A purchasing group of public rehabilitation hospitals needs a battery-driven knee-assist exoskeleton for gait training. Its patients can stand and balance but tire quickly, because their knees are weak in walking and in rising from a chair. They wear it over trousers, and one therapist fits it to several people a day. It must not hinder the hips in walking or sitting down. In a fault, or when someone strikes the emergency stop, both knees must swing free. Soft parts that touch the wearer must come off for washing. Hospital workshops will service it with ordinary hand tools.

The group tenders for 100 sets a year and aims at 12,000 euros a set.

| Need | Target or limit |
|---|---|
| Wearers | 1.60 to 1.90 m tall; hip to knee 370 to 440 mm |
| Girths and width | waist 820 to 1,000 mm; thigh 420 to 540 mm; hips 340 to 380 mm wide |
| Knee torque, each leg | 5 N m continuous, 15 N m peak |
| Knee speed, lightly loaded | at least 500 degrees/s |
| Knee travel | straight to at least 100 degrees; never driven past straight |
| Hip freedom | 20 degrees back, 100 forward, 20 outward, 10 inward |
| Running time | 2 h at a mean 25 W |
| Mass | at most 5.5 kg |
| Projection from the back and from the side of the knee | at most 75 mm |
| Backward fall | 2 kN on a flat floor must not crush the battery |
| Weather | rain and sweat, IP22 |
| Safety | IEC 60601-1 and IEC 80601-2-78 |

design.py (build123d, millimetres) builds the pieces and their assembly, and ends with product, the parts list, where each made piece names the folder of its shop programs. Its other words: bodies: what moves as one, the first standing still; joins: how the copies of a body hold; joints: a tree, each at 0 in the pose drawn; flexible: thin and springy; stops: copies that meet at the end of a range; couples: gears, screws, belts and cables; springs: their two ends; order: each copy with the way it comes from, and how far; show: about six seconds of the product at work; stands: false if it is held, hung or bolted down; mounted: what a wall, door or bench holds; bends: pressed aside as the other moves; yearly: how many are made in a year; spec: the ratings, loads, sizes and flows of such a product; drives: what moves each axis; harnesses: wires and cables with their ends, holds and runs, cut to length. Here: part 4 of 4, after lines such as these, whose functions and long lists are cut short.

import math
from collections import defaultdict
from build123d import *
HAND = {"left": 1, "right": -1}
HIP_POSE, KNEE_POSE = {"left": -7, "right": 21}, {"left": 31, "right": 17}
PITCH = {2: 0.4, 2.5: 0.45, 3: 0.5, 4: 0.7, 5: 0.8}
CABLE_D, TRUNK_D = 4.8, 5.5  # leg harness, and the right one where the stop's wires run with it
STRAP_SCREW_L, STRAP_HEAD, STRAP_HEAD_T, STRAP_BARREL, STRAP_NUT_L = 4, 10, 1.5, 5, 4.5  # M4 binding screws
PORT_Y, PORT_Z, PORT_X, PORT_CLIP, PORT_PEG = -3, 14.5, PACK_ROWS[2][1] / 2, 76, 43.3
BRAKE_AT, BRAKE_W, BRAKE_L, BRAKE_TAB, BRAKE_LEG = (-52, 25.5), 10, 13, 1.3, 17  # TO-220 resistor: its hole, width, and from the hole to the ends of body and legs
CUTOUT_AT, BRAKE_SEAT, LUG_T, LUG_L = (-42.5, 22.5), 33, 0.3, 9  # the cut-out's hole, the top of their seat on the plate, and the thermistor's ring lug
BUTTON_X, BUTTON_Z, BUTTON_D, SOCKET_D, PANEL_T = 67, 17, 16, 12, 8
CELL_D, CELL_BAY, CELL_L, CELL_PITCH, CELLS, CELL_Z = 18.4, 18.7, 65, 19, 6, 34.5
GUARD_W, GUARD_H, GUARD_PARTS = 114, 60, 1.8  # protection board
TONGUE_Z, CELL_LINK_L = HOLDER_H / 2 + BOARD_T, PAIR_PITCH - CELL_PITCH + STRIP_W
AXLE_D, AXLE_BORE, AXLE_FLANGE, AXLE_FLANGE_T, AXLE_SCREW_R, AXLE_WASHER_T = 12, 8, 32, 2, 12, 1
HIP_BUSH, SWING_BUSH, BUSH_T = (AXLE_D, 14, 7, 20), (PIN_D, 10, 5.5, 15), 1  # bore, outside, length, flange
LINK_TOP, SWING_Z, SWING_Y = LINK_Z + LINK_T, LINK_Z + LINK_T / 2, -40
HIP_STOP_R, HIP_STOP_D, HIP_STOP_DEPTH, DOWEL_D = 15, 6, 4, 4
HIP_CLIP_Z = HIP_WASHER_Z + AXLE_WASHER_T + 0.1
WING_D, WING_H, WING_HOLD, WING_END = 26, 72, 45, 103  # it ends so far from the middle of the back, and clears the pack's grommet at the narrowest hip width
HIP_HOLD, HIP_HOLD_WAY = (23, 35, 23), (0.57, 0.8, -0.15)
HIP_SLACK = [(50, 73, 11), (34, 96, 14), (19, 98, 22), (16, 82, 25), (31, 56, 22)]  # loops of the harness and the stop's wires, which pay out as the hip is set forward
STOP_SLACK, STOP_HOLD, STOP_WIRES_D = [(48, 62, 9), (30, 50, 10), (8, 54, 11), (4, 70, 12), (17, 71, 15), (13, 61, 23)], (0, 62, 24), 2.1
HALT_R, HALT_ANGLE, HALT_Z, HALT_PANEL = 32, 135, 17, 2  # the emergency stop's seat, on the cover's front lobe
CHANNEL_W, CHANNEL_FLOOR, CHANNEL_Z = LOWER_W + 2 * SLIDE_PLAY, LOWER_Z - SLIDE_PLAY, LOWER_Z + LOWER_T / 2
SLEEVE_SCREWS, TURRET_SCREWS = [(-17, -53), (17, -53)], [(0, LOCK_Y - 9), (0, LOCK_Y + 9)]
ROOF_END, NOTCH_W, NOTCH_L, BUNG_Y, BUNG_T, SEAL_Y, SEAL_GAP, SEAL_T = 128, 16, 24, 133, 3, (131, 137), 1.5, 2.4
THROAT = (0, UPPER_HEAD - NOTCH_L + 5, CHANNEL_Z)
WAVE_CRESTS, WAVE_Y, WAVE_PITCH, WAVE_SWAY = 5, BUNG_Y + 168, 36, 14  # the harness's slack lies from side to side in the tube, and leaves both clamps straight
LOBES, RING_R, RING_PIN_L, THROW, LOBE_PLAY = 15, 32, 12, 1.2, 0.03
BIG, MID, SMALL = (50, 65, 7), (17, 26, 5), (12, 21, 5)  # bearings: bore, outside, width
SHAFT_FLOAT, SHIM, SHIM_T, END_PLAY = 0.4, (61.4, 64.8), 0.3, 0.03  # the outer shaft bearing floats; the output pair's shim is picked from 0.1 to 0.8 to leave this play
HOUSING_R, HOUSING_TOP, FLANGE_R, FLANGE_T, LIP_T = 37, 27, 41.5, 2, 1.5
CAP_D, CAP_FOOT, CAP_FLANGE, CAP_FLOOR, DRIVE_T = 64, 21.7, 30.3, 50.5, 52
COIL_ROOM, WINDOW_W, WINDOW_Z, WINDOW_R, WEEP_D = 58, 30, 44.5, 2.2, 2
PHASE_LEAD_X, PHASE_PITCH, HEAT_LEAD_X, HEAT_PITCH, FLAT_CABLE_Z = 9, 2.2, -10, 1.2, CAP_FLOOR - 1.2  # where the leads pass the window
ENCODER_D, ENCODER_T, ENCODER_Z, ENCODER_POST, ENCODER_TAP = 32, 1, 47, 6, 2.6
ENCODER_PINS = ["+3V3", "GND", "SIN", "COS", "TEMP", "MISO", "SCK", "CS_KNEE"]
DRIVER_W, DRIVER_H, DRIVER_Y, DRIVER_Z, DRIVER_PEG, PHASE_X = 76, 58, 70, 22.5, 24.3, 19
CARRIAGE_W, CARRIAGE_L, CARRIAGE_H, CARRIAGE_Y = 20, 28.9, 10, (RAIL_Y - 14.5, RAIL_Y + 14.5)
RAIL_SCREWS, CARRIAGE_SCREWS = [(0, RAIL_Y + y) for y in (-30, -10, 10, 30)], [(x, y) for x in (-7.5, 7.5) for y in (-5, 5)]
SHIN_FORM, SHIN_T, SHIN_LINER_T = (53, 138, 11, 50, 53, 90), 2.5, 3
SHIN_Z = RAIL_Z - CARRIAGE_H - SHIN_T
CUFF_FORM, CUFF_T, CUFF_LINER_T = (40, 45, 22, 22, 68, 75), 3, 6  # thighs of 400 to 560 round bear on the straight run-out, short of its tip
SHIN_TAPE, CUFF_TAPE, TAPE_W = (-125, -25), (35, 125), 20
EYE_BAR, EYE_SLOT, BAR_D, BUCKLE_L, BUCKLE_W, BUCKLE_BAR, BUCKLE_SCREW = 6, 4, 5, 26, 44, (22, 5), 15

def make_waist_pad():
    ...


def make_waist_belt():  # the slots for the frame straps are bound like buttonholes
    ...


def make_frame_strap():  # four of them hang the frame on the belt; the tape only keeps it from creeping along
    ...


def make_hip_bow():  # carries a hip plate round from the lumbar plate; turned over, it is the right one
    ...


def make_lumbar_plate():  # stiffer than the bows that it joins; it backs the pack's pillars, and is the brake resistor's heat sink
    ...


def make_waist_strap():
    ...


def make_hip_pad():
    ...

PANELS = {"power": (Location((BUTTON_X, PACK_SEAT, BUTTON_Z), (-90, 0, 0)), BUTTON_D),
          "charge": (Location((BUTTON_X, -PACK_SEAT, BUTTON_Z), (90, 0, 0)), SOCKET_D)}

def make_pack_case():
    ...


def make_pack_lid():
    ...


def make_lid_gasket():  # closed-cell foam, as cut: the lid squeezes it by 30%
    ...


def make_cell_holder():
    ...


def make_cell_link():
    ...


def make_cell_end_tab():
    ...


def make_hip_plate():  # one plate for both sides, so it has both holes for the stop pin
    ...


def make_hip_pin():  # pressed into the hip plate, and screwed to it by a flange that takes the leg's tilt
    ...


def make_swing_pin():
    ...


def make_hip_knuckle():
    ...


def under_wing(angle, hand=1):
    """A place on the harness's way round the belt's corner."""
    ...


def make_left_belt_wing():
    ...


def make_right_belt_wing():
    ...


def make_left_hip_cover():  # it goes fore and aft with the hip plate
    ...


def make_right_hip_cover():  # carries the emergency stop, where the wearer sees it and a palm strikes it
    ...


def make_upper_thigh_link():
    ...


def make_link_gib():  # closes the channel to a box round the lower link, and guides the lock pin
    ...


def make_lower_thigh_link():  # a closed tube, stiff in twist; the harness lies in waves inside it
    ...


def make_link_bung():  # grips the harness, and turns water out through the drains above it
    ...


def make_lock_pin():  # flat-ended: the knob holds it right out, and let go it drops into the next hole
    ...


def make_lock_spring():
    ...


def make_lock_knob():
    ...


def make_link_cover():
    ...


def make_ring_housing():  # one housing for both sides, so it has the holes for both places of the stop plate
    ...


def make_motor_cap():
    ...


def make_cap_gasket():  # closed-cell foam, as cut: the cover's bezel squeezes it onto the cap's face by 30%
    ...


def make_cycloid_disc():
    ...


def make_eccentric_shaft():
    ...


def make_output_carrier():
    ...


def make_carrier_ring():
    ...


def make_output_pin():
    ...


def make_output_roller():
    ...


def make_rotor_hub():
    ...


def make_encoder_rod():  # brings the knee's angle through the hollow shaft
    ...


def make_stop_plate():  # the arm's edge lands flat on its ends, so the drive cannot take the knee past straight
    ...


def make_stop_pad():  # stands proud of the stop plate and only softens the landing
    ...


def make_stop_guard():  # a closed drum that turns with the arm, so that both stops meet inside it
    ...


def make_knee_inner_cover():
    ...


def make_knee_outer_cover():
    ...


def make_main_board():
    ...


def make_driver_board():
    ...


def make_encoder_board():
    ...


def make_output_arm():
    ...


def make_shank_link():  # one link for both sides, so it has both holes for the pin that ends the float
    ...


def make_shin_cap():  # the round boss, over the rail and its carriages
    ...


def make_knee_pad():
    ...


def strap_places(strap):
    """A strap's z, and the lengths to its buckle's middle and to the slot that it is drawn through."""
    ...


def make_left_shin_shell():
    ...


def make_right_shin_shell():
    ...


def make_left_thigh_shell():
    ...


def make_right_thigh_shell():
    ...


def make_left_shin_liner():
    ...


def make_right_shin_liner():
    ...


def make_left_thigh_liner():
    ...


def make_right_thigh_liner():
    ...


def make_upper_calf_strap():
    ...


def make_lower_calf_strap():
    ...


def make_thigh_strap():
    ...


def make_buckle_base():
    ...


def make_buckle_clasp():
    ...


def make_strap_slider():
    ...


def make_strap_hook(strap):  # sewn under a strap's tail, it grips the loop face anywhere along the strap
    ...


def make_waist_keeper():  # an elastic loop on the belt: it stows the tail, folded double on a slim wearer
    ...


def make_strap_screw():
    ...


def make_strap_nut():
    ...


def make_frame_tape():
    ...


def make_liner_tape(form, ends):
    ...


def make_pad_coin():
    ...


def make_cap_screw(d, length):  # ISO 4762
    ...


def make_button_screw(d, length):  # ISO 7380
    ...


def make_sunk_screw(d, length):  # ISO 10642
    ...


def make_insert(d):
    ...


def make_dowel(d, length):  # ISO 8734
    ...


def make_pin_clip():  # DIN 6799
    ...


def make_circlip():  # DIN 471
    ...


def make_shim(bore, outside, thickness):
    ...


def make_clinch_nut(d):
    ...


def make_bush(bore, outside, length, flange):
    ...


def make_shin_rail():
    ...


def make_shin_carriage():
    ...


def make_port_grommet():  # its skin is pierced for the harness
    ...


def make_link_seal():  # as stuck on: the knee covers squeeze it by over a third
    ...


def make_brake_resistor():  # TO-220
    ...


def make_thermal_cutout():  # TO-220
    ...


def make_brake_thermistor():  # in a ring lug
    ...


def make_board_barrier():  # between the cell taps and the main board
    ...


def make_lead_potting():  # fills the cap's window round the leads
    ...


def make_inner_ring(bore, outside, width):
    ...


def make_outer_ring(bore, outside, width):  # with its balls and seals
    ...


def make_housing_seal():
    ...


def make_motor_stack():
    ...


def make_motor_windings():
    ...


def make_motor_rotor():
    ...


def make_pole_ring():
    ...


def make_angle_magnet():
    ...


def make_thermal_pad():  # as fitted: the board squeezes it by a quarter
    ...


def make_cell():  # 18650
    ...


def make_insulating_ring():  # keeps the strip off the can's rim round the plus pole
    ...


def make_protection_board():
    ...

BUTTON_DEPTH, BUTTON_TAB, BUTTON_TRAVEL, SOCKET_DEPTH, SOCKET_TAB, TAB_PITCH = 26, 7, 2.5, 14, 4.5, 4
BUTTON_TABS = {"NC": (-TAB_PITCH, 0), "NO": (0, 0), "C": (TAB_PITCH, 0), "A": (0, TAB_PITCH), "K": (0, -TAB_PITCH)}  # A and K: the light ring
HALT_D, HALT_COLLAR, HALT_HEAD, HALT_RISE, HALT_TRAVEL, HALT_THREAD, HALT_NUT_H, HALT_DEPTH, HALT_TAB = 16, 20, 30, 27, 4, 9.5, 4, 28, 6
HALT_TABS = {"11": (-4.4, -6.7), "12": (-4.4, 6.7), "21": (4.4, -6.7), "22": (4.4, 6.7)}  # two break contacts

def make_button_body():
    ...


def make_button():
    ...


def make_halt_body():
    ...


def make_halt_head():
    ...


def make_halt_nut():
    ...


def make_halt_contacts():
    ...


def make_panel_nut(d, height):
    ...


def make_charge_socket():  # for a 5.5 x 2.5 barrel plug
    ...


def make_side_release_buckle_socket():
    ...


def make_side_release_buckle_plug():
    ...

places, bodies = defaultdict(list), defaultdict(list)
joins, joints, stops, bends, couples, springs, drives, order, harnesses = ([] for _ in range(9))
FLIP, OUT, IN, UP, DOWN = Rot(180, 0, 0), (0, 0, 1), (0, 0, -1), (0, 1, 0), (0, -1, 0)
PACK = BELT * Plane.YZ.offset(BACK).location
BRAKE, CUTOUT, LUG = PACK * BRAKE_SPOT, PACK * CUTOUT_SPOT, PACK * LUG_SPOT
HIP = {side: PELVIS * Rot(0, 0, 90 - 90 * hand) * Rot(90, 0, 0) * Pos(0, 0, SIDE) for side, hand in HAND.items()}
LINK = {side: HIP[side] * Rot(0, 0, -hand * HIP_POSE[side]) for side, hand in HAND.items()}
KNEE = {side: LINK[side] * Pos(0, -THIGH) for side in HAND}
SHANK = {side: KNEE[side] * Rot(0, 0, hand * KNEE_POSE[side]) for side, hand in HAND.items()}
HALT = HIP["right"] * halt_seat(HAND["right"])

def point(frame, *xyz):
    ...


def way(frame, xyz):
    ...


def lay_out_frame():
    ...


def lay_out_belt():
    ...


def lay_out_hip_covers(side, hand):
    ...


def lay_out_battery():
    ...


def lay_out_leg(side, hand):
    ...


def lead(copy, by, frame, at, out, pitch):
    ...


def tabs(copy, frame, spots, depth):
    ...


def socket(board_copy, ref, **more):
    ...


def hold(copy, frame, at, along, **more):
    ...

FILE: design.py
def wire_halt(leg):
    """The emergency stop's branch of a leg's harness."""
    leg["ends"].update(stop=socket("Main board-1", "J5"), button=tabs("Stop button contacts-1", HALT, HALT_TABS, HALT_DEPTH + HALT_TAB))
    leg["holds"]["cover"] = hold("Right hip cover-1", HIP["right"], STOP_HOLD, (1, 0, 0), after="@stop cover")
    leg["runs"] += [["stop", 31, "port"], ["wing", 140, *[point(HIP["right"], -x, y, z) for x, y, z in STOP_SLACK], "cover", 33, "button"]]
    leg["wires"] += [[net, f"stop.{pin}", f"button.{tab}", f"AWG26 PTFE {colour}", 0.01]
                     for tab, (net, pin, colour) in zip(HALT_TABS, (("STOP_FEED", 1, "violet"), ("ENABLE", 2, "white"), ("POWER_ON", 4, "orange"), ("POWER_KEY", 5, "brown")))]


def wire_leg(side, hand):
    hip, link, knee, title, n = HIP[side], LINK[side], KNEE[side], side.title(), 1 if hand > 0 else 2
    driver, wing, shield, sleeve = f"Driver board-{n}", f"{title} belt wing-1", f"{title} hip cover-1", f"Link cover-{n}"
    slack = [point(hip, hand * x, y, z) for x, y, z in HIP_SLACK]
    waves = [point(knee, hand * WAVE_SWAY * math.cos(k * math.pi / 4), WAVE_Y - WAVE_PITCH * k / 4, CHANNEL_Z) for k in range(4 * WAVE_CRESTS - 3)]
    harnesses.append({
        "name": f"{title} leg", "after": f"Swing pin-{n}",
        "ends": {"pack": socket("Main board-1", f"J{n + 1}", keyed="each reaches only the socket on its own side"), "knee": socket(driver, "J1", after=driver, fitted_in_place=True)},
        "holds": {"port": hold("Pack case-1", PACK, (-hand * PORT_CLIP, PORT_Y, PORT_Z), (1, 0, 0)),
                  "wing": hold(wing, hip, under_wing(WING_HOLD, hand), (hand, 0, -1), after=wing),
                  "hip": hold(shield, hip, (hand * HIP_HOLD[0], *HIP_HOLD[1:]), (hand * HIP_HOLD_WAY[0], *HIP_HOLD_WAY[1:]), after="@stop cover" if side == "right" else shield),
                  "head": hold(sleeve, link, (0, SLEEVE_SCREWS[0][1] - 2, LINK_TOP + CABLE_D / 2), UP, after=sleeve),
                  "throat": hold(sleeve, link, THROAT, UP, after=sleeve),
                  "foot": hold(f"Link bung-{n}", knee, (0, BUNG_Y, CHANNEL_Z), UP)},
        "runs": [["pack", 20.5, "port"], {"via": ["port", 130, point(PACK, -hand * 120, 18, 8), "wing", 125, *slack, "hip", 104, point(hip, 0, 0, HIP_CLIP_Z + 5), "head"], "cover": "braid"}, ["head", 27, "throat", 246, *waves, "foot", 32, "knee"]],
        "wires": [[f"V{side.upper()}>VLEG", "pack.1", "knee.1", "AWG18 silicone red", 2.5], ["GND", "pack.4", "knee.4", "AWG18 silicone black", 2.5],
                  # The CAN wires are twisted together, and so are the enable wires
                  *([net, f"pack.{pin}", f"knee.{pin}", f"AWG26 silicone {colour}", 0.05] for net, pin, colour in (("CAN_H", 2, "yellow"), ("CAN_L", 5, "green"), ("ENABLE", 3, "white"), ("ENABLE_RETURN", 6, "grey")))]})
    if side == "right":
        wire_halt(harnesses[-1])
    harnesses.append({
        "name": f"{title} thermistor", "after": driver,
        "ends": {"motor": lead(f"Motor windings-{n}", "lead", knee, (HEAT_LEAD_X, 25.5, ENCODER_Z), UP, HEAT_PITCH), "driver": socket(driver, "J4")},
        "runs": [["motor", 40, "driver"]],
        "wires": [[net, f"motor.{pin}", f"driver.{pin}", "AWG28 PTFE white", 0.001] for pin, net in enumerate(("WINDING", "GND"), 1)]})
    harnesses.append({
        "name": f"{title} motor", "after": driver,
        "ends": {"motor": lead(f"Motor windings-{n}", "lead", knee, (PHASE_LEAD_X, 26, ENCODER_Z), UP, PHASE_PITCH), "driver": socket(driver, "J2")},
        "runs": [["motor", 115, point(knee, PHASE_X - 4, DRIVER_Y, 44), point(knee, PHASE_X, 108, 43), point(knee, PHASE_X, 119, 35), "driver"]],
        "wires": [[phase, f"motor.{pin}", f"driver.{pin}", f"AWG20 silicone {colour}", 5.5] for pin, (phase, colour) in enumerate(zip("UVW", ("yellow", "green", "blue")), 1)]})
    harnesses.append({
        "name": f"{title} encoder", "after": driver,
        "ends": {"encoder": socket(f"Encoder board-{n}", "J1", after=f"Encoder board-{n}"), "driver": socket(driver, "J3", keyed="either end of the flat cable may go here")},
        "runs": [["encoder", 55, *[point(knee, 0, y, FLAT_CABLE_Z) for y in (COIL_ROOM / 2 - 2, CAP_D / 2 + 2)], point(knee, 0, FLANGE_R, 36), "driver"]],
        "cables": [{"kind": "FFC 8-way 0.5 pitch", "from": "encoder", "to": "driver", "cores": [[net, str(8 - k), str(k + 1), "white", 0.03] for k, net in enumerate(ENCODER_PINS)]}]})


def wire_pack():
    power, charge = (PACK * PANELS[name][0] for name in ("power", "charge"))
    for name, ref, end, length, size, amps, wires in (
            ("Power", "J4", tabs("Button body-1", power, {tab: BUTTON_TABS[tab] for tab in ("NO", "C", "A", "K")}, BUTTON_DEPTH + BUTTON_TAB), 32, "AWG28", 0.02,
             (("POWER_KEY", "NO", "brown"), ("GND", "C", "black"), ("LAMP_FEED", "A", "red"), ("LAMP", "K", "blue"))),
            ("Charge", "J6", lead("Charge socket-1", "solder", charge, (TAB_PITCH / 2, 0, -SOCKET_DEPTH - SOCKET_TAB), IN, TAB_PITCH), 28, "AWG22", 2, (("VCHARGE", 1, "red"), ("GND", 2, "black"))),
            ("Brake sensor", "J8", lead("Brake thermistor-1", "lead", LUG, (0, LUG_L, 1.4), UP, HEAT_PITCH), 36, "AWG28", 0.001, (("BRAKE_HEAT", 1, "white"), ("GND", 2, "black")))):
        harnesses.append({
            "name": f"{name} lead", "after": "Brake thermistor-1", "ends": {"part": end, "board": socket("Main board-1", ref)}, "runs": [["part", length, "board"]],
            "wires": [[net, f"part.{tab}", f"board.{pin}", f"{size} silicone {colour}", amps] for pin, (net, tab, colour) in enumerate(wires, 1)]})
    harnesses.append({
        "name": "Brake lead", "after": "Brake thermistor-1",
        "ends": {"board": socket("Main board-1", "J7"), "resistor": lead("Brake resistor-1", "solder", BRAKE, (0, BRAKE_LEG, 2.75), UP, 5.08),
                 "cutout": {**lead("Thermal cut-out-1", "solder", CUTOUT, (0, BRAKE_LEG, 2.75), UP, 5.08), "after": "Thermal cut-out-1"}},
        "holds": {"fork": {"at": point(PACK, -66, 9, 11), "along": way(PACK, (1, 0, 0))}},
        "runs": [["board", 18, "fork"], ["fork", 28, "resistor"], ["fork", 36, "cutout"]],
        "wires": [["VBRAKE", "board.1", "cutout.1", "AWG24 silicone red", 1.7], ["BRAKE_FEED", "cutout.2", "resistor.1", "AWG24 silicone orange", 1.7], ["BRAKE", "resistor.2", "board.2", "AWG24 silicone blue", 1.7]]})
    harnesses.append({
        "name": "Battery lead", "after": "@pack",
        "ends": {"battery": lead("Protection board-1", "lead", PACK * Rot(0, 0, 90), (-24, GUARD_W / 2, CELL_Z - TONGUE_Z), UP, 4), "board": socket("Main board-1", "J1")},
        "runs": [["battery", 70, point(PACK, -66, -33, 25), point(PACK, -75, -29, 16), point(PACK, -70, -19, 11), "board"]],
        "wires": [["GND", "battery.1", "board.1", "AWG16 silicone black", 5], ["VBAT", "battery.2", "board.2", "AWG16 silicone red", 5]]})


lay_out_frame()
for leg in HAND.items():
    lay_out_leg(*leg)
    wire_leg(*leg)
lay_out_battery()
lay_out_belt()
for leg in HAND.items():
    lay_out_hip_covers(*leg)
wire_pack()

if __name__ == "__main__":
    def copies(name, piece):
        return [place * piece for place in places[name]]

    assembly = Compound(children=[
        *copies("Waist belt", make_waist_belt()),  # Waist belt
        *copies("Waist pad", make_waist_pad()),  # Waist pad
        *copies("Lumbar plate", make_lumbar_plate()),  # Lumbar plate
        *copies("Hip bow", make_hip_bow()),  # Hip bow
        *copies("Waist strap", make_waist_strap()),  # Waist strap
        *copies("Frame strap", make_frame_strap()),  # Frame strap
        *copies("Hip pad", make_hip_pad()),  # Hip pad
        *copies("Pack case", make_pack_case()),  # Pack case
        *copies("Pack lid", make_pack_lid()),  # Pack lid
        *copies("Lid gasket", make_lid_gasket()),  # Lid gasket
        *copies("Cell holder", make_cell_holder()),  # Cell holder
        *copies("Cell link", make_cell_link()),  # Cell link
        *copies("Cell end tab", make_cell_end_tab()),  # Cell end tab
        *copies("Main board", make_main_board()),  # Main board
        *copies("Hip plate", make_hip_plate()),  # Hip plate
        *copies("Hip pin", make_hip_pin()),  # Hip pin
        *copies("Swing pin", make_swing_pin()),  # Swing pin
        *copies("Hip knuckle", make_hip_knuckle()),  # Hip knuckle
        *copies("Left hip cover", make_left_hip_cover()),  # Left hip cover
        *copies("Right hip cover", make_right_hip_cover()),  # Right hip cover
        *copies("Left belt wing", make_left_belt_wing()),  # Left belt wing
        *copies("Right belt wing", make_right_belt_wing()),  # Right belt wing
        *copies("Upper thigh link", make_upper_thigh_link()),  # Upper thigh link
        *copies("Link gib", make_link_gib()),  # Link gib
        *copies("Lower thigh link", make_lower_thigh_link()),  # Lower thigh link
        *copies("Link bung", make_link_bung()),  # Link bung
        *copies("Lock pin", make_lock_pin()),  # Lock pin
        *copies("Lock spring", make_lock_spring()),  # Lock spring
        *copies("Lock knob", make_lock_knob()),  # Lock knob
        *copies("Link cover", make_link_cover()),  # Link cover
        *copies("Ring housing", make_ring_housing()),  # Ring housing
        *copies("Motor cap", make_motor_cap()),  # Motor cap
        *copies("Cap gasket", make_cap_gasket()),  # Cap gasket
        *copies("Cycloid disc", make_cycloid_disc()),  # Cycloid disc
        *copies("Eccentric shaft", make_eccentric_shaft()),  # Eccentric shaft
        *copies("Output carrier", make_output_carrier()),  # Output carrier
        *copies("Carrier ring", make_carrier_ring()),  # Carrier ring
        *copies("Output pin", make_output_pin()),  # Output pin
        *copies("Output roller", make_output_roller()),  # Output roller
        *copies("Rotor hub", make_rotor_hub()),  # Rotor hub
        *copies("Encoder rod", make_encoder_rod()),  # Encoder rod
        *copies("Stop plate", make_stop_plate()),  # Stop plate
        *copies("Stop pad", make_stop_pad()),  # Stop pad
        *copies("Stop guard", make_stop_guard()),  # Stop guard
        *copies("Knee inner cover", make_knee_inner_cover()),  # Knee inner cover
        *copies("Knee outer cover", make_knee_outer_cover()),  # Knee outer cover
        *copies("Driver board", make_driver_board()),  # Driver board
        *copies("Encoder board", make_encoder_board()),  # Encoder board
        *copies("Output arm", make_output_arm()),  # Output arm
        *copies("Shank link", make_shank_link()),  # Shank link
        *copies("Shin cap", make_shin_cap()),  # Shin cap
        *copies("Knee pad", make_knee_pad()),  # Knee pad
        *copies("Left shin shell", make_left_shin_shell()),  # Left shin shell
        *copies("Right shin shell", make_right_shin_shell()),  # Right shin shell
        *copies("Left thigh shell", make_left_thigh_shell()),  # Left thigh shell
        *copies("Right thigh shell", make_right_thigh_shell()),  # Right thigh shell
        *copies("Left shin liner", make_left_shin_liner()),  # Left shin liner
        *copies("Right shin liner", make_right_shin_liner()),  # Right shin liner
        *copies("Left thigh liner", make_left_thigh_liner()),  # Left thigh liner
        *copies("Right thigh liner", make_right_thigh_liner()),  # Right thigh liner
        *copies("Upper calf strap", make_upper_calf_strap()),  # Upper calf strap
        *copies("Lower calf strap", make_lower_calf_strap()),  # Lower calf strap
        *copies("Thigh strap", make_thigh_strap()),  # Thigh strap
        *copies("Motor stack", make_motor_stack()),  # Motor stack
        *copies("Motor windings", make_motor_windings()),  # Motor windings
        *copies("Motor rotor", make_motor_rotor()),  # Motor rotor
        *copies("Output bearing inner ring", make_inner_ring(*BIG)),  # Output bearing inner ring
        *copies("Output bearing outer ring", make_outer_ring(*BIG)),  # Output bearing outer ring
        *copies("Disc bearing inner ring", make_inner_ring(*MID)),  # Disc bearing inner ring
        *copies("Disc bearing outer ring", make_outer_ring(*MID)),  # Disc bearing outer ring
        *copies("Shaft bearing inner ring", make_inner_ring(*SMALL)),  # Shaft bearing inner ring
        *copies("Shaft bearing outer ring", make_outer_ring(*SMALL)),  # Shaft bearing outer ring
        *copies("Dowel 4x12", make_dowel(DOWEL_D, RING_PIN_L)),  # Dowel 4x12
        *copies("Dowel 4x10", make_dowel(DOWEL_D, 10)),  # Dowel 4x10
        *copies("Dowel 4x16", make_dowel(DOWEL_D, 16)),  # Dowel 4x16
        *copies("Dowel 6x10", make_dowel(HIP_STOP_D, 10)),  # Dowel 6x10
        *copies("Housing seal", make_housing_seal()),  # Housing seal
        *copies("Lead potting", make_lead_potting()),  # Lead potting
        *copies("Bearing shim", make_shim(*SHIM, SHIM_T)),  # Bearing shim
        *copies("Pole ring", make_pole_ring()),  # Pole ring
        *copies("Angle magnet", make_angle_magnet()),  # Angle magnet
        *copies("Thermal pad", make_thermal_pad()),  # Thermal pad
        *copies("Hip bush", make_bush(*HIP_BUSH)),  # Hip bush
        *copies("Swing bush", make_bush(*SWING_BUSH)),  # Swing bush
        *copies("Hip washer", make_shim(AXLE_D, 18, AXLE_WASHER_T)),  # Hip washer
        *copies("Circlip", make_circlip()),  # Circlip
        *copies("Pin clip", make_pin_clip()),  # Pin clip
        *copies("Shin rail", make_shin_rail()),  # Shin rail
        *copies("Shin carriage", make_shin_carriage()),  # Shin carriage
        *copies("Link seal", make_link_seal()),  # Link seal
        *copies("Port grommet", make_port_grommet()),  # Port grommet
        *copies("Cell", make_cell()),  # Cell
        *copies("Insulating ring", make_insulating_ring()),  # Insulating ring
        *copies("Protection board", make_protection_board()),  # Protection board
        *copies("Board barrier", make_board_barrier()),  # Board barrier
        *copies("Brake resistor", make_brake_resistor()),  # Brake resistor
        *copies("Thermal cut-out", make_thermal_cutout()),  # Thermal cut-out
        *copies("Brake thermistor", make_brake_thermistor()),  # Brake thermistor
        *copies("Stop button body", make_halt_body()),  # Stop button body

        *copies("Stop button head", make_halt_head()),  # Stop button head
        *copies("Stop button nut", make_halt_nut()),  # Stop button nut
        *copies("Stop button contacts", make_halt_contacts()),  # Stop button contacts
        *copies("Button body", make_button_body()),  # Button body
        *copies("Button", make_button()),  # Button
        *copies("Button nut", make_panel_nut(BUTTON_D, 3)),  # Button nut
        *copies("Charge socket", make_charge_socket()),  # Charge socket
        *copies("Socket nut", make_panel_nut(SOCKET_D, 4.3)),  # Socket nut
        *copies("Waist buckle socket", make_side_release_buckle_socket()),  # Waist buckle socket
        *copies("Waist buckle plug", make_side_release_buckle_plug()),  # Waist buckle plug
        *copies("Buckle base", make_buckle_base()),  # Buckle base
        *copies("Buckle clasp", make_buckle_clasp()),  # Buckle clasp
        *copies("Strap slider", make_strap_slider()),  # Strap slider
        *copies("Waist keeper", make_waist_keeper()),  # Waist keeper
        *copies("Strap screw", make_strap_screw()),  # Strap screw
        *copies("Strap nut", make_strap_nut()),  # Strap nut
        *copies("Upper calf hook", make_strap_hook("Upper calf strap")),  # Upper calf hook
        *copies("Lower calf hook", make_strap_hook("Lower calf strap")),  # Lower calf hook
        *copies("Thigh hook", make_strap_hook("Thigh strap")),  # Thigh hook
        *copies("Frame tape", make_frame_tape()),  # Frame tape
        *copies("Shin liner tape", make_liner_tape(SHIN_FORM, SHIN_TAPE)),  # Shin liner tape
        *copies("Thigh liner tape", make_liner_tape(CUFF_FORM, CUFF_TAPE)),  # Thigh liner tape
        *copies("Pad coin", make_pad_coin()),  # Pad coin
        *copies("Insert M2.5", make_insert(2.5)),  # Insert M2.5
        *copies("Insert M4", make_insert(4)),  # Insert M4
        *copies("Clinch nut M4", make_clinch_nut(4)),  # Clinch nut M4
        *copies("Cap screw M2x3", make_cap_screw(2, 3)),  # Cap screw M2x3
        *copies("Cap screw M2.5x6", make_cap_screw(2.5, 6)),  # Cap screw M2.5x6
        *copies("Cap screw M2.5x8", make_cap_screw(2.5, 8)),  # Cap screw M2.5x8
        *copies("Cap screw M3x6", make_cap_screw(3, 6)),  # Cap screw M3x6
        *copies("Cap screw M3x8", make_cap_screw(3, 8)),  # Cap screw M3x8
        *copies("Cap screw M3x25", make_cap_screw(3, 25)),  # Cap screw M3x25
        *copies("Button screw M3x8", make_button_screw(3, 8)),  # Button screw M3x8
        *copies("Button screw M4x10", make_button_screw(4, 10)),  # Button screw M4x10
        *copies("Button screw M4x12", make_button_screw(4, 12)),  # Button screw M4x12
        *copies("Button screw M5x8", make_button_screw(5, 8)),  # Button screw M5x8
        *copies("Sunk screw M2.5x6", make_sunk_screw(2.5, 6)),  # Sunk screw M2.5x6
        *copies("Sunk screw M2.5x8", make_sunk_screw(2.5, 8)),  # Sunk screw M2.5x8
        *copies("Sunk screw M3x5", make_sunk_screw(3, 5)),  # Sunk screw M3x5
        *copies("Sunk screw M3x6", make_sunk_screw(3, 6)),  # Sunk screw M3x6
        *copies("Sunk screw M3x8", make_sunk_screw(3, 8)),  # Sunk screw M3x8
        *copies("Sunk screw M3x10", make_sunk_screw(3, 10)),  # Sunk screw M3x10
        *copies("Sunk screw M4x10", make_sunk_screw(4, 10)),  # Sunk screw M4x10
        *copies("Sunk screw M4x14", make_sunk_screw(4, 14)),  # Sunk screw M4x14
    ])


def bought(name, material, finish, grams, **more):
    return {"bought": name, "material": material, "finish": finish, "grams": grams, **more}


def thread(male, d, pitch, start, end, at=(0, 0)):
    return {"male": male, "d": d, "pitch": pitch, "from": [*at, start], "to": [*at, end]}


def tape(name, grams):
    return bought(name, "nylon fabric", "black fabric", grams)


ALLOY, SHEET, ANODISED = "aluminium 7075-T6", "aluminium 6061-T6", "#222228 anodised"
MOTOR, OUTPUT_BEARING = "frameless torque motor 60 x 10, bore 33, 0.5 N m", "thin section bearing 50 x 65 x 7, radial, 6.1 kN, sealed, C3"
DISC_BEARING = "deep groove ball bearing 6803, 17 x 26 x 5, C3"  # both its rings are pressed, which takes up a normal clearance
BUTTON, SOCKET = "sealed push switch M16, latching changeover, black, 30 V 3 A, light ring 24 V", "DC barrel socket, panel 5.5 x 2.5, M12, 30 V 5 A"
WAIST_BUCKLE, LEG_BUCKLE = "dual-adjust side-release buckle 38 mm, ladder lock in both halves, acetal, black", "magnetic hook buckle 40 mm, screw-on, with pull loop"
STOP_BUTTON, GUIDE = "emergency stop button 16 mm, 30 mm head, twist release, 2 NC", "profile rail and carriage miniature 9, standard, 1.86 kN"


def stance(left_hip, left_knee, right_hip, right_knee, seconds, spread=0):
    angles = {"left": (left_hip, left_knee), "right": (right_hip, right_knee)}
    move = {f"{side} {name}": value for side, (hip, knee) in angles.items() for name, value in (("hip", hip - HIP_POSE[side]), ("knee", knee - KNEE_POSE[side]), ("swing", spread), ("float", round((knee - KNEE_POSE[side]) / 10)))}
    return {"move": move, "seconds": seconds}


product = {
    "name": "Gait assist wearable robot with driven knees",
    "yearly": 100,
    "pieces": {
        "Waist belt": {"folder": "waist_belt", "material": "fabric", "finish": "black fabric"},
        "Waist pad": {"folder": "waist_pad", "material": "foam", "finish": "black fabric"},
        "Lumbar plate": {"folder": "lumbar_plate", "material": SHEET, "finish": ANODISED},
        "Hip bow": {"folder": "hip_bow", "material": ALLOY, "finish": ANODISED},
        "Waist strap": {"folder": "waist_strap", "material": "fabric", "finish": "black fabric"},
        "Frame strap": {"folder": "frame_strap", "material": "fabric", "finish": "black fabric"},
        "Hip pad": {"folder": "hip_pad", "material": "foam", "finish": "black fabric"},
        "Pack case": {"folder": "pack_case", "material": "PA12", "finish": "#2b2a30 paint"},
        "Pack lid": {"folder": "pack_lid", "material": "PA12", "finish": "#4a4850 paint"},
        "Lid gasket": {"folder": "lid_gasket", "material": "foam", "finish": "black rubber"},
        "Cell holder": {"folder": "cell_holder", "material": "PA12", "finish": "black plastic"},
        "Cell link": {"folder": "cell_link", "material": "steel DC01", "finish": "nickel"},
        "Cell end tab": {"folder": "cell_end_tab", "material": "steel DC01", "finish": "nickel"},
        "Main board": {"folder": "main_board", "material": "FR4", "finish": "green"},
        "Hip plate": {"folder": "hip_plate", "material": ALLOY, "finish": ANODISED},
        "Hip pin": {"folder": "hip_pin", "material": "stainless steel 420", "finish": "stainless steel"},
        "Swing pin": {"folder": "swing_pin", "material": "stainless steel 420", "finish": "stainless steel"},
        "Hip knuckle": {"folder": "hip_knuckle", "material": ALLOY, "finish": ANODISED},
        "Left hip cover": {"folder": "left_hip_cover", "material": "PA12", "finish": "black plastic"},
        "Right hip cover": {"folder": "right_hip_cover", "material": "PA12", "finish": "black plastic"},
        "Left belt wing": {"folder": "left_belt_wing", "material": "PA12", "finish": "black plastic"},
        "Right belt wing": {"folder": "right_belt_wing", "material": "PA12", "finish": "black plastic"},
        "Upper thigh link": {"folder": "upper_thigh_link", "material": ALLOY, "finish": ANODISED},
        "Link gib": {"folder": "link_gib", "material": ALLOY, "finish": ANODISED},
        "Lower thigh link": {"folder": "lower_thigh_link", "material": SHEET, "finish": ANODISED},
        "Link bung": {"folder": "link_bung", "material": "rubber EPDM", "finish": "black rubber"},
        "Lock pin": {"folder": "lock_pin", "material": "stainless steel 303", "finish": "stainless steel"},
        "Lock spring": {"folder": "lock_spring", "material": "stainless steel 304", "finish": "stainless steel"},
        "Lock knob": {"folder": "lock_knob", "material": "PA12", "finish": "#38363e paint"},
        "Link cover": {"folder": "link_cover", "material": "PA12", "finish": "#26252c paint"},
        "Ring housing": {"folder": "ring_housing", "material": ALLOY, "finish": ANODISED},
        "Motor cap": {"folder": "motor_cap", "material": ALLOY, "finish": "#18171c anodised"},
        "Cap gasket": {"folder": "cap_gasket", "material": "foam", "finish": "black rubber"},
        "Cycloid disc": {"folder": "cycloid_disc", "material": "wear steel 450 HB", "finish": "ground steel"},
        "Eccentric shaft": {"folder": "eccentric_shaft", "material": "alloy steel 42CrMo4", "finish": "ground steel"},
        "Output carrier": {"folder": "output_carrier", "material": ALLOY, "finish": "aluminium"},
        "Carrier ring": {"folder": "carrier_ring", "material": ALLOY, "finish": "aluminium"},
        "Output pin": {"folder": "output_pin", "material": "bearing steel 100Cr6", "finish": "ground steel"},
        "Output roller": {"folder": "output_roller", "material": "bearing steel 100Cr6", "finish": "ground steel"},
        "Rotor hub": {"folder": "rotor_hub", "material": ALLOY, "finish": "aluminium"},
        "Encoder rod": {"folder": "encoder_rod", "material": ALLOY, "finish": "aluminium"},
        "Stop plate": {"folder": "stop_plate", "material": ALLOY, "finish": ANODISED},
        "Stop pad": {"folder": "stop_pad", "material": "rubber NBR", "finish": "black rubber"},
        "Stop guard": {"folder": "stop_guard", "material": "PA12", "finish": "black plastic"},
        "Knee inner cover": {"folder": "knee_inner_cover", "material": "PA12", "finish": "#1c1b21 paint"},
        "Knee outer cover": {"folder": "knee_outer_cover", "material": "PA12", "finish": "#121116 paint"},
        "Driver board": {"folder": "driver_board", "material": "FR4", "finish": "green"},
        "Encoder board": {"folder": "encoder_board", "material": "FR4", "finish": "green"},
        "Output arm": {"folder": "output_arm", "material": ALLOY, "finish": ANODISED},
        "Shank link": {"folder": "shank_link", "material": ALLOY, "finish": ANODISED},
        "Shin cap": {"folder": "shin_cap", "material": "PA12", "finish": "black plastic"},
        "Knee pad": {"folder": "knee_pad", "material": "foam", "finish": "black fabric"},
        "Left shin shell": {"folder": "left_shin_shell", "material": SHEET, "finish": "#38363e anodised"},
        "Right shin shell": {"folder": "right_shin_shell", "material": SHEET, "finish": "#38363e anodised"},
        "Left thigh shell": {"folder": "left_thigh_shell", "material": ALLOY, "finish": ANODISED},
        "Right thigh shell": {"folder": "right_thigh_shell", "material": ALLOY, "finish": ANODISED},
        "Left shin liner": {"folder": "left_shin_liner", "material": "foam", "finish": "black fabric"},
        "Right shin liner": {"folder": "right_shin_liner", "material": "foam", "finish": "black fabric"},
        "Left thigh liner": {"folder": "left_thigh_liner", "material": "foam", "finish": "black fabric"},
        "Right thigh liner": {"folder": "right_thigh_liner", "material": "foam", "finish": "black fabric"},
        "Upper calf strap": {"folder": "upper_calf_strap", "material": "fabric", "finish": "black fabric"},
        "Lower calf strap": {"folder": "lower_calf_strap", "material": "fabric", "finish": "black fabric"},
        "Thigh strap": {"folder": "thigh_strap", "material": "fabric", "finish": "black fabric"},
        "Motor stack": bought(MOTOR, "laminated silicon steel", "steel", 67.9),
        "Motor windings": bought(MOTOR, "copper, potted", "copper", 70),
        "Motor rotor": bought(MOTOR, "steel ring with neodymium magnets", "nickel", 53.6),
        "Output bearing inner ring": bought(OUTPUT_BEARING, "bearing steel", "ground steel", 20.7),
        "Output bearing outer ring": bought(OUTPUT_BEARING, "bearing steel", "ground steel", 30.5),
        "Disc bearing inner ring": bought(DISC_BEARING, "bearing steel", "ground steel", 3.3),
        "Disc bearing outer ring": bought(DISC_BEARING, "bearing steel", "ground steel", 8),
        "Shaft bearing inner ring": {"bought": "BEARING 6801"},
        "Shaft bearing outer ring": {"bought": "BEARING 6801"},
        "Dowel 4x12": bought("hardened dowel pin 4 m6 x 12, steel, ISO 8734", "hardened steel, 60 HRC", "ground steel", 1.2),
        "Dowel 4x10": bought("hardened dowel pin 4 m6 x 10, steel, ISO 8734", "hardened steel, 60 HRC", "ground steel", 1),
        "Dowel 4x16": bought("hardened dowel pin 4 m6 x 16, steel, ISO 8734", "hardened steel, 60 HRC", "ground steel", 1.6),
        "Dowel 6x10": bought("hardened dowel pin 6 m6 x 10, steel, ISO 8734", "hardened steel, 60 HRC", "ground steel", 2.2),
        "Housing seal": {"bought": "ORING 69x1", "material": "rubber NBR"},
        "Lead potting": bought("neutral-cure silicone sealant for electronics, 0.5 ml", "silicone", "black rubber", 0.5),
        "Bearing shim": bought("shim ring 61.4 x 64.8 x 0.3, steel, picked from a set", "steel", "steel", 0.8),
        "Pole ring": bought("ring magnet 21 x 15 x 2.5, 20 poles on its face", "bonded neodymium", "dark grey", 2.5),
        "Angle magnet": bought("encoder magnet 5 x 2.5, magnetised across its diameter", "neodymium", "nickel", 0.4),
        "Thermal pad": bought("thermal gap pad 36 x 8 x 2, 3 W/m K, self-adhesive", "silicone", "light blue rubber", 1.2),
        "Hip bush": bought("flanged composite bush 12 x 14 x 7, flange 20", "mild steel strip with sintered bronze and PTFE lining", "tin-plated steel", 3.35),
        "Swing bush": bought("flanged plain bush 8 x 10 x 5.5, flange 15, plastic", "filled pa6 with solid lubricant", "dark grey plastic", 0.37),
        "Hip washer": bought("shim ring 12 x 18 x 1, steel, DIN 988", "steel", "steel", 1.1),
        "Circlip": bought("shaft circlip DIN 471 12 x 1, groove 11.5 x 1.1", "spring steel", "blackened steel", 0.5, flexible=True),
        "Pin clip": {"bought": "DIN6799 6", "flexible": True},
        "Shin rail": bought(GUIDE, "bearing steel", "ground steel", 28),
        "Shin carriage": bought(GUIDE, "bearing steel", "ground steel", 16, threads=[thread(False, 3, PITCH[3], CARRIAGE_H, CARRIAGE_H - 3, at) for at in CARRIAGE_SCREWS]),
        "Link seal": bought("foam sealing tape 6 x 2.4, closed-cell EPDM, self-adhesive", "foam", "black rubber", 0.2),
        "Port grommet": bought("rubber grommet, blind, for a 16 mm hole, 16 x 12, 1.5 mm panel", "rubber", "black rubber", 1.5, flexible=True),
        "Cell": bought("lithium-ion cell 18650, 3.6 V 3 Ah 20 A, steel can", "steel", "nickel", 46),
        "Insulating ring": bought("fish-paper insulating ring 17.5 x 9.5 x 0.3, self-adhesive", "card", "dark green", 0.06),
        "Protection board": bought("6S lithium-ion protection board 25.2 V 20 A with balancer, thermistor and leads", "FR4", "green", 22),
        "Board barrier": bought("fish-paper insulating sheet 68 x 56 x 0.25, self-adhesive", "card", "dark green", 1.1),
        "Brake resistor": bought("power resistor 15 ohm 50 W, TO-220, insulated tab", "copper tab, moulded body", "black plastic", 2),
        "Thermal cut-out": bought("bimetal thermal cut-out, TO-220, opens at 50 C, 30 V 2 A, insulated tab", "copper tab, moulded body", "black plastic", 2),
        "Brake thermistor": bought("NTC thermistor 10 k in an M3 ring lug, with leads", "tinned brass, epoxy", "tin", 0.2),
        "Stop button body": bought(STOP_BUTTON, "PA6", "yellow plastic", 5, threads=[thread(True, HALT_D, 1, -0.5, -HALT_THREAD)]),
        "Stop button head": bought(STOP_BUTTON, "PA6", "red plastic", 6),
        "Stop button nut": bought(STOP_BUTTON, "PA6", "black plastic", 1.5, threads=[thread(False, HALT_D, 1, -HALT_PANEL, -HALT_PANEL - HALT_NUT_H)]),
        "Stop button contacts": bought(STOP_BUTTON, "PA6", "black plastic", 5),
        "Button body": bought(BUTTON, "stainless steel 304", "blackened steel", 13.7, threads=[thread(True, BUTTON_D, 1, 0, -15)]),
        "Button": bought(BUTTON, "stainless steel 304", "blackened steel", 2.3),
        "Button nut": bought(BUTTON, "nickel brass", "nickel", 2.4, threads=[thread(False, BUTTON_D, 1, 0, -3)]),
        "Charge socket": bought(SOCKET, "PA6", "black plastic", 2.6, threads=[thread(True, SOCKET_D, 1, 0, -SOCKET_DEPTH)]),
        "Socket nut": bought(SOCKET, "brass, nickel-plated", "nickel", 2.1, threads=[thread(False, SOCKET_D, 1, 0, -4.3)]),
        "Waist buckle socket": bought(WAIST_BUCKLE, "pom", "black plastic", 7.6),
        "Waist buckle plug": bought(WAIST_BUCKLE, "pom", "black plastic", 5.6),
        "Buckle base": bought(LEG_BUCKLE, "PA6", "dark grey plastic", 8, threads=[thread(False, 3, PITCH[3], 0, 4.5, (0, y)) for y in (-BUCKLE_SCREW, BUCKLE_SCREW)]),
        "Buckle clasp": bought(LEG_BUCKLE, "PA6", "dark grey plastic", 10),
        "Strap slider": bought("webbing slider clip 38 mm, three bars, acetal", "pom", "black plastic", 2.4),
        "Waist keeper": tape("elastic tape 15 x 65, sew-on", 0.5),
        "Strap screw": bought("binding screw M4 x 4, flat head 10, hexagon socket, stainless", "stainless steel 304", "blackened steel", 1.1, threads=[thread(True, 4, PITCH[4], 0, -STRAP_SCREW_L)]),
        "Strap nut": bought("sleeve nut for a binding screw, M4, ribbed barrel 5 x 3, flat head 10, stainless", "stainless steel 304", "blackened steel", 0.9, threads=[thread(False, 4, PITCH[4], STRAP_NUT_L, 0)]),
        "Upper calf hook": tape("hook tape 38 x 45, sew-on", 0.5),
        "Lower calf hook": tape("hook tape 38 x 40, sew-on", 0.5),
        "Thigh hook": tape("hook tape 38 x 55, sew-on", 0.7),
        "Frame tape": tape("heavy hook and loop tape 38 x 80, adhesive hook and sew-on loop", 3),
        "Shin liner tape": tape("thin hook and loop tape 20 x 100, self-adhesive", 1),
        "Thigh liner tape": tape("thin hook and loop tape 20 x 90, self-adhesive", 0.9),
        "Pad coin": tape("thin hook and loop coin 35, self-adhesive", 0.5),
        "Insert M2.5": {"bought": "INSERT M2.5x4"},
        "Insert M4": {"bought": "INSERT M4x6"},
        "Clinch nut M4": {"bought": "CLINCH M4"},
        "Cap screw M2x3": {"bought": "ISO4762 M2x3", "finish": "blackened steel"},
        "Cap screw M2.5x6": {"bought": "ISO4762 M2.5x6", "finish": "blackened steel"},
        "Cap screw M2.5x8": {"bought": "ISO4762 M2.5x8", "finish": "blackened steel"},
        "Cap screw M3x6": {"bought": "ISO4762 M3x6", "finish": "blackened steel"},
        "Cap screw M3x8": {"bought": "ISO4762 M3x8", "finish": "blackened steel"},
        "Cap screw M3x25": {"bought": "ISO4762 M3x25", "finish": "blackened steel"},
        "Button screw M3x8": {"bought": "ISO7380 M3x8", "finish": "blackened steel"},
        "Button screw M4x10": {"bought": "ISO7380 M4x10", "finish": "blackened steel"},
        "Button screw M4x12": {"bought": "ISO7380 M4x12", "finish": "blackened steel"},
        "Button screw M5x8": {"bought": "ISO7380 M5x8", "finish": "blackened steel"},
        "Sunk screw M2.5x6": {"bought": "ISO10642 M2.5x6", "finish": "blackened steel"},
        "Sunk screw M2.5x8": {"bought": "ISO10642 M2.5x8", "finish": "blackened steel"},
        "Sunk screw M3x5": {"bought": "ISO10642 M3x5", "finish": "blackened steel"},
        "Sunk screw M3x6": {"bought": "ISO10642 M3x6", "finish": "blackened steel"},
        "Sunk screw M3x8": {"bought": "ISO10642 M3x8", "finish": "blackened steel"},
        "Sunk screw M3x10": {"bought": "ISO10642 M3x10", "finish": "blackened steel"},
        "Sunk screw M4x10": {"bought": "ISO10642 M4x10", "finish": "stainless steel"},
        "Sunk screw M4x14": {"bought": "ISO10642 M4x14", "finish": "blackened steel"},
    },
    "bodies": dict(bodies), "joins": joins, "joints": joints, "stops": stops, "bends": bends, "couples": couples, "springs": springs, "drives": drives, "order": order, "harnesses": harnesses,
    "show": [stance(25, 65, 5, 8, 0.6), stance(36, 6, -10, 12, 0.6), stance(21, 15, -6, 32, 0.4), stance(5, 8, 25, 65, 0.6), stance(-10, 12, 36, 6, 0.6),
             stance(10, 5, 10, 5, 0.6), stance(85, 85, 85, 85, 1.3, 12), stance(HIP_POSE["left"], KNEE_POSE["left"], HIP_POSE["right"], KNEE_POSE["right"], 1.3)],
    "stands": False, "mounted": ["Lumbar plate-1"],
    "spec": {"grams": 5100, "volts": 21.6, "watts": 25, "run_hours": 2,
             "loads": [{"on": "Left shin shell-1", "newtons": 61, "way": way(SHANK["left"], (1, 0, 0)),  # the knee's peak torque, at the lower calf strap
                        "at": point(SHANK["left"], -SHIN_FORM[0] - SHIN_FORM[2], strap_places("Lower calf strap")[0], SHIN_Z - SHIN_FORM[0])}]},
}
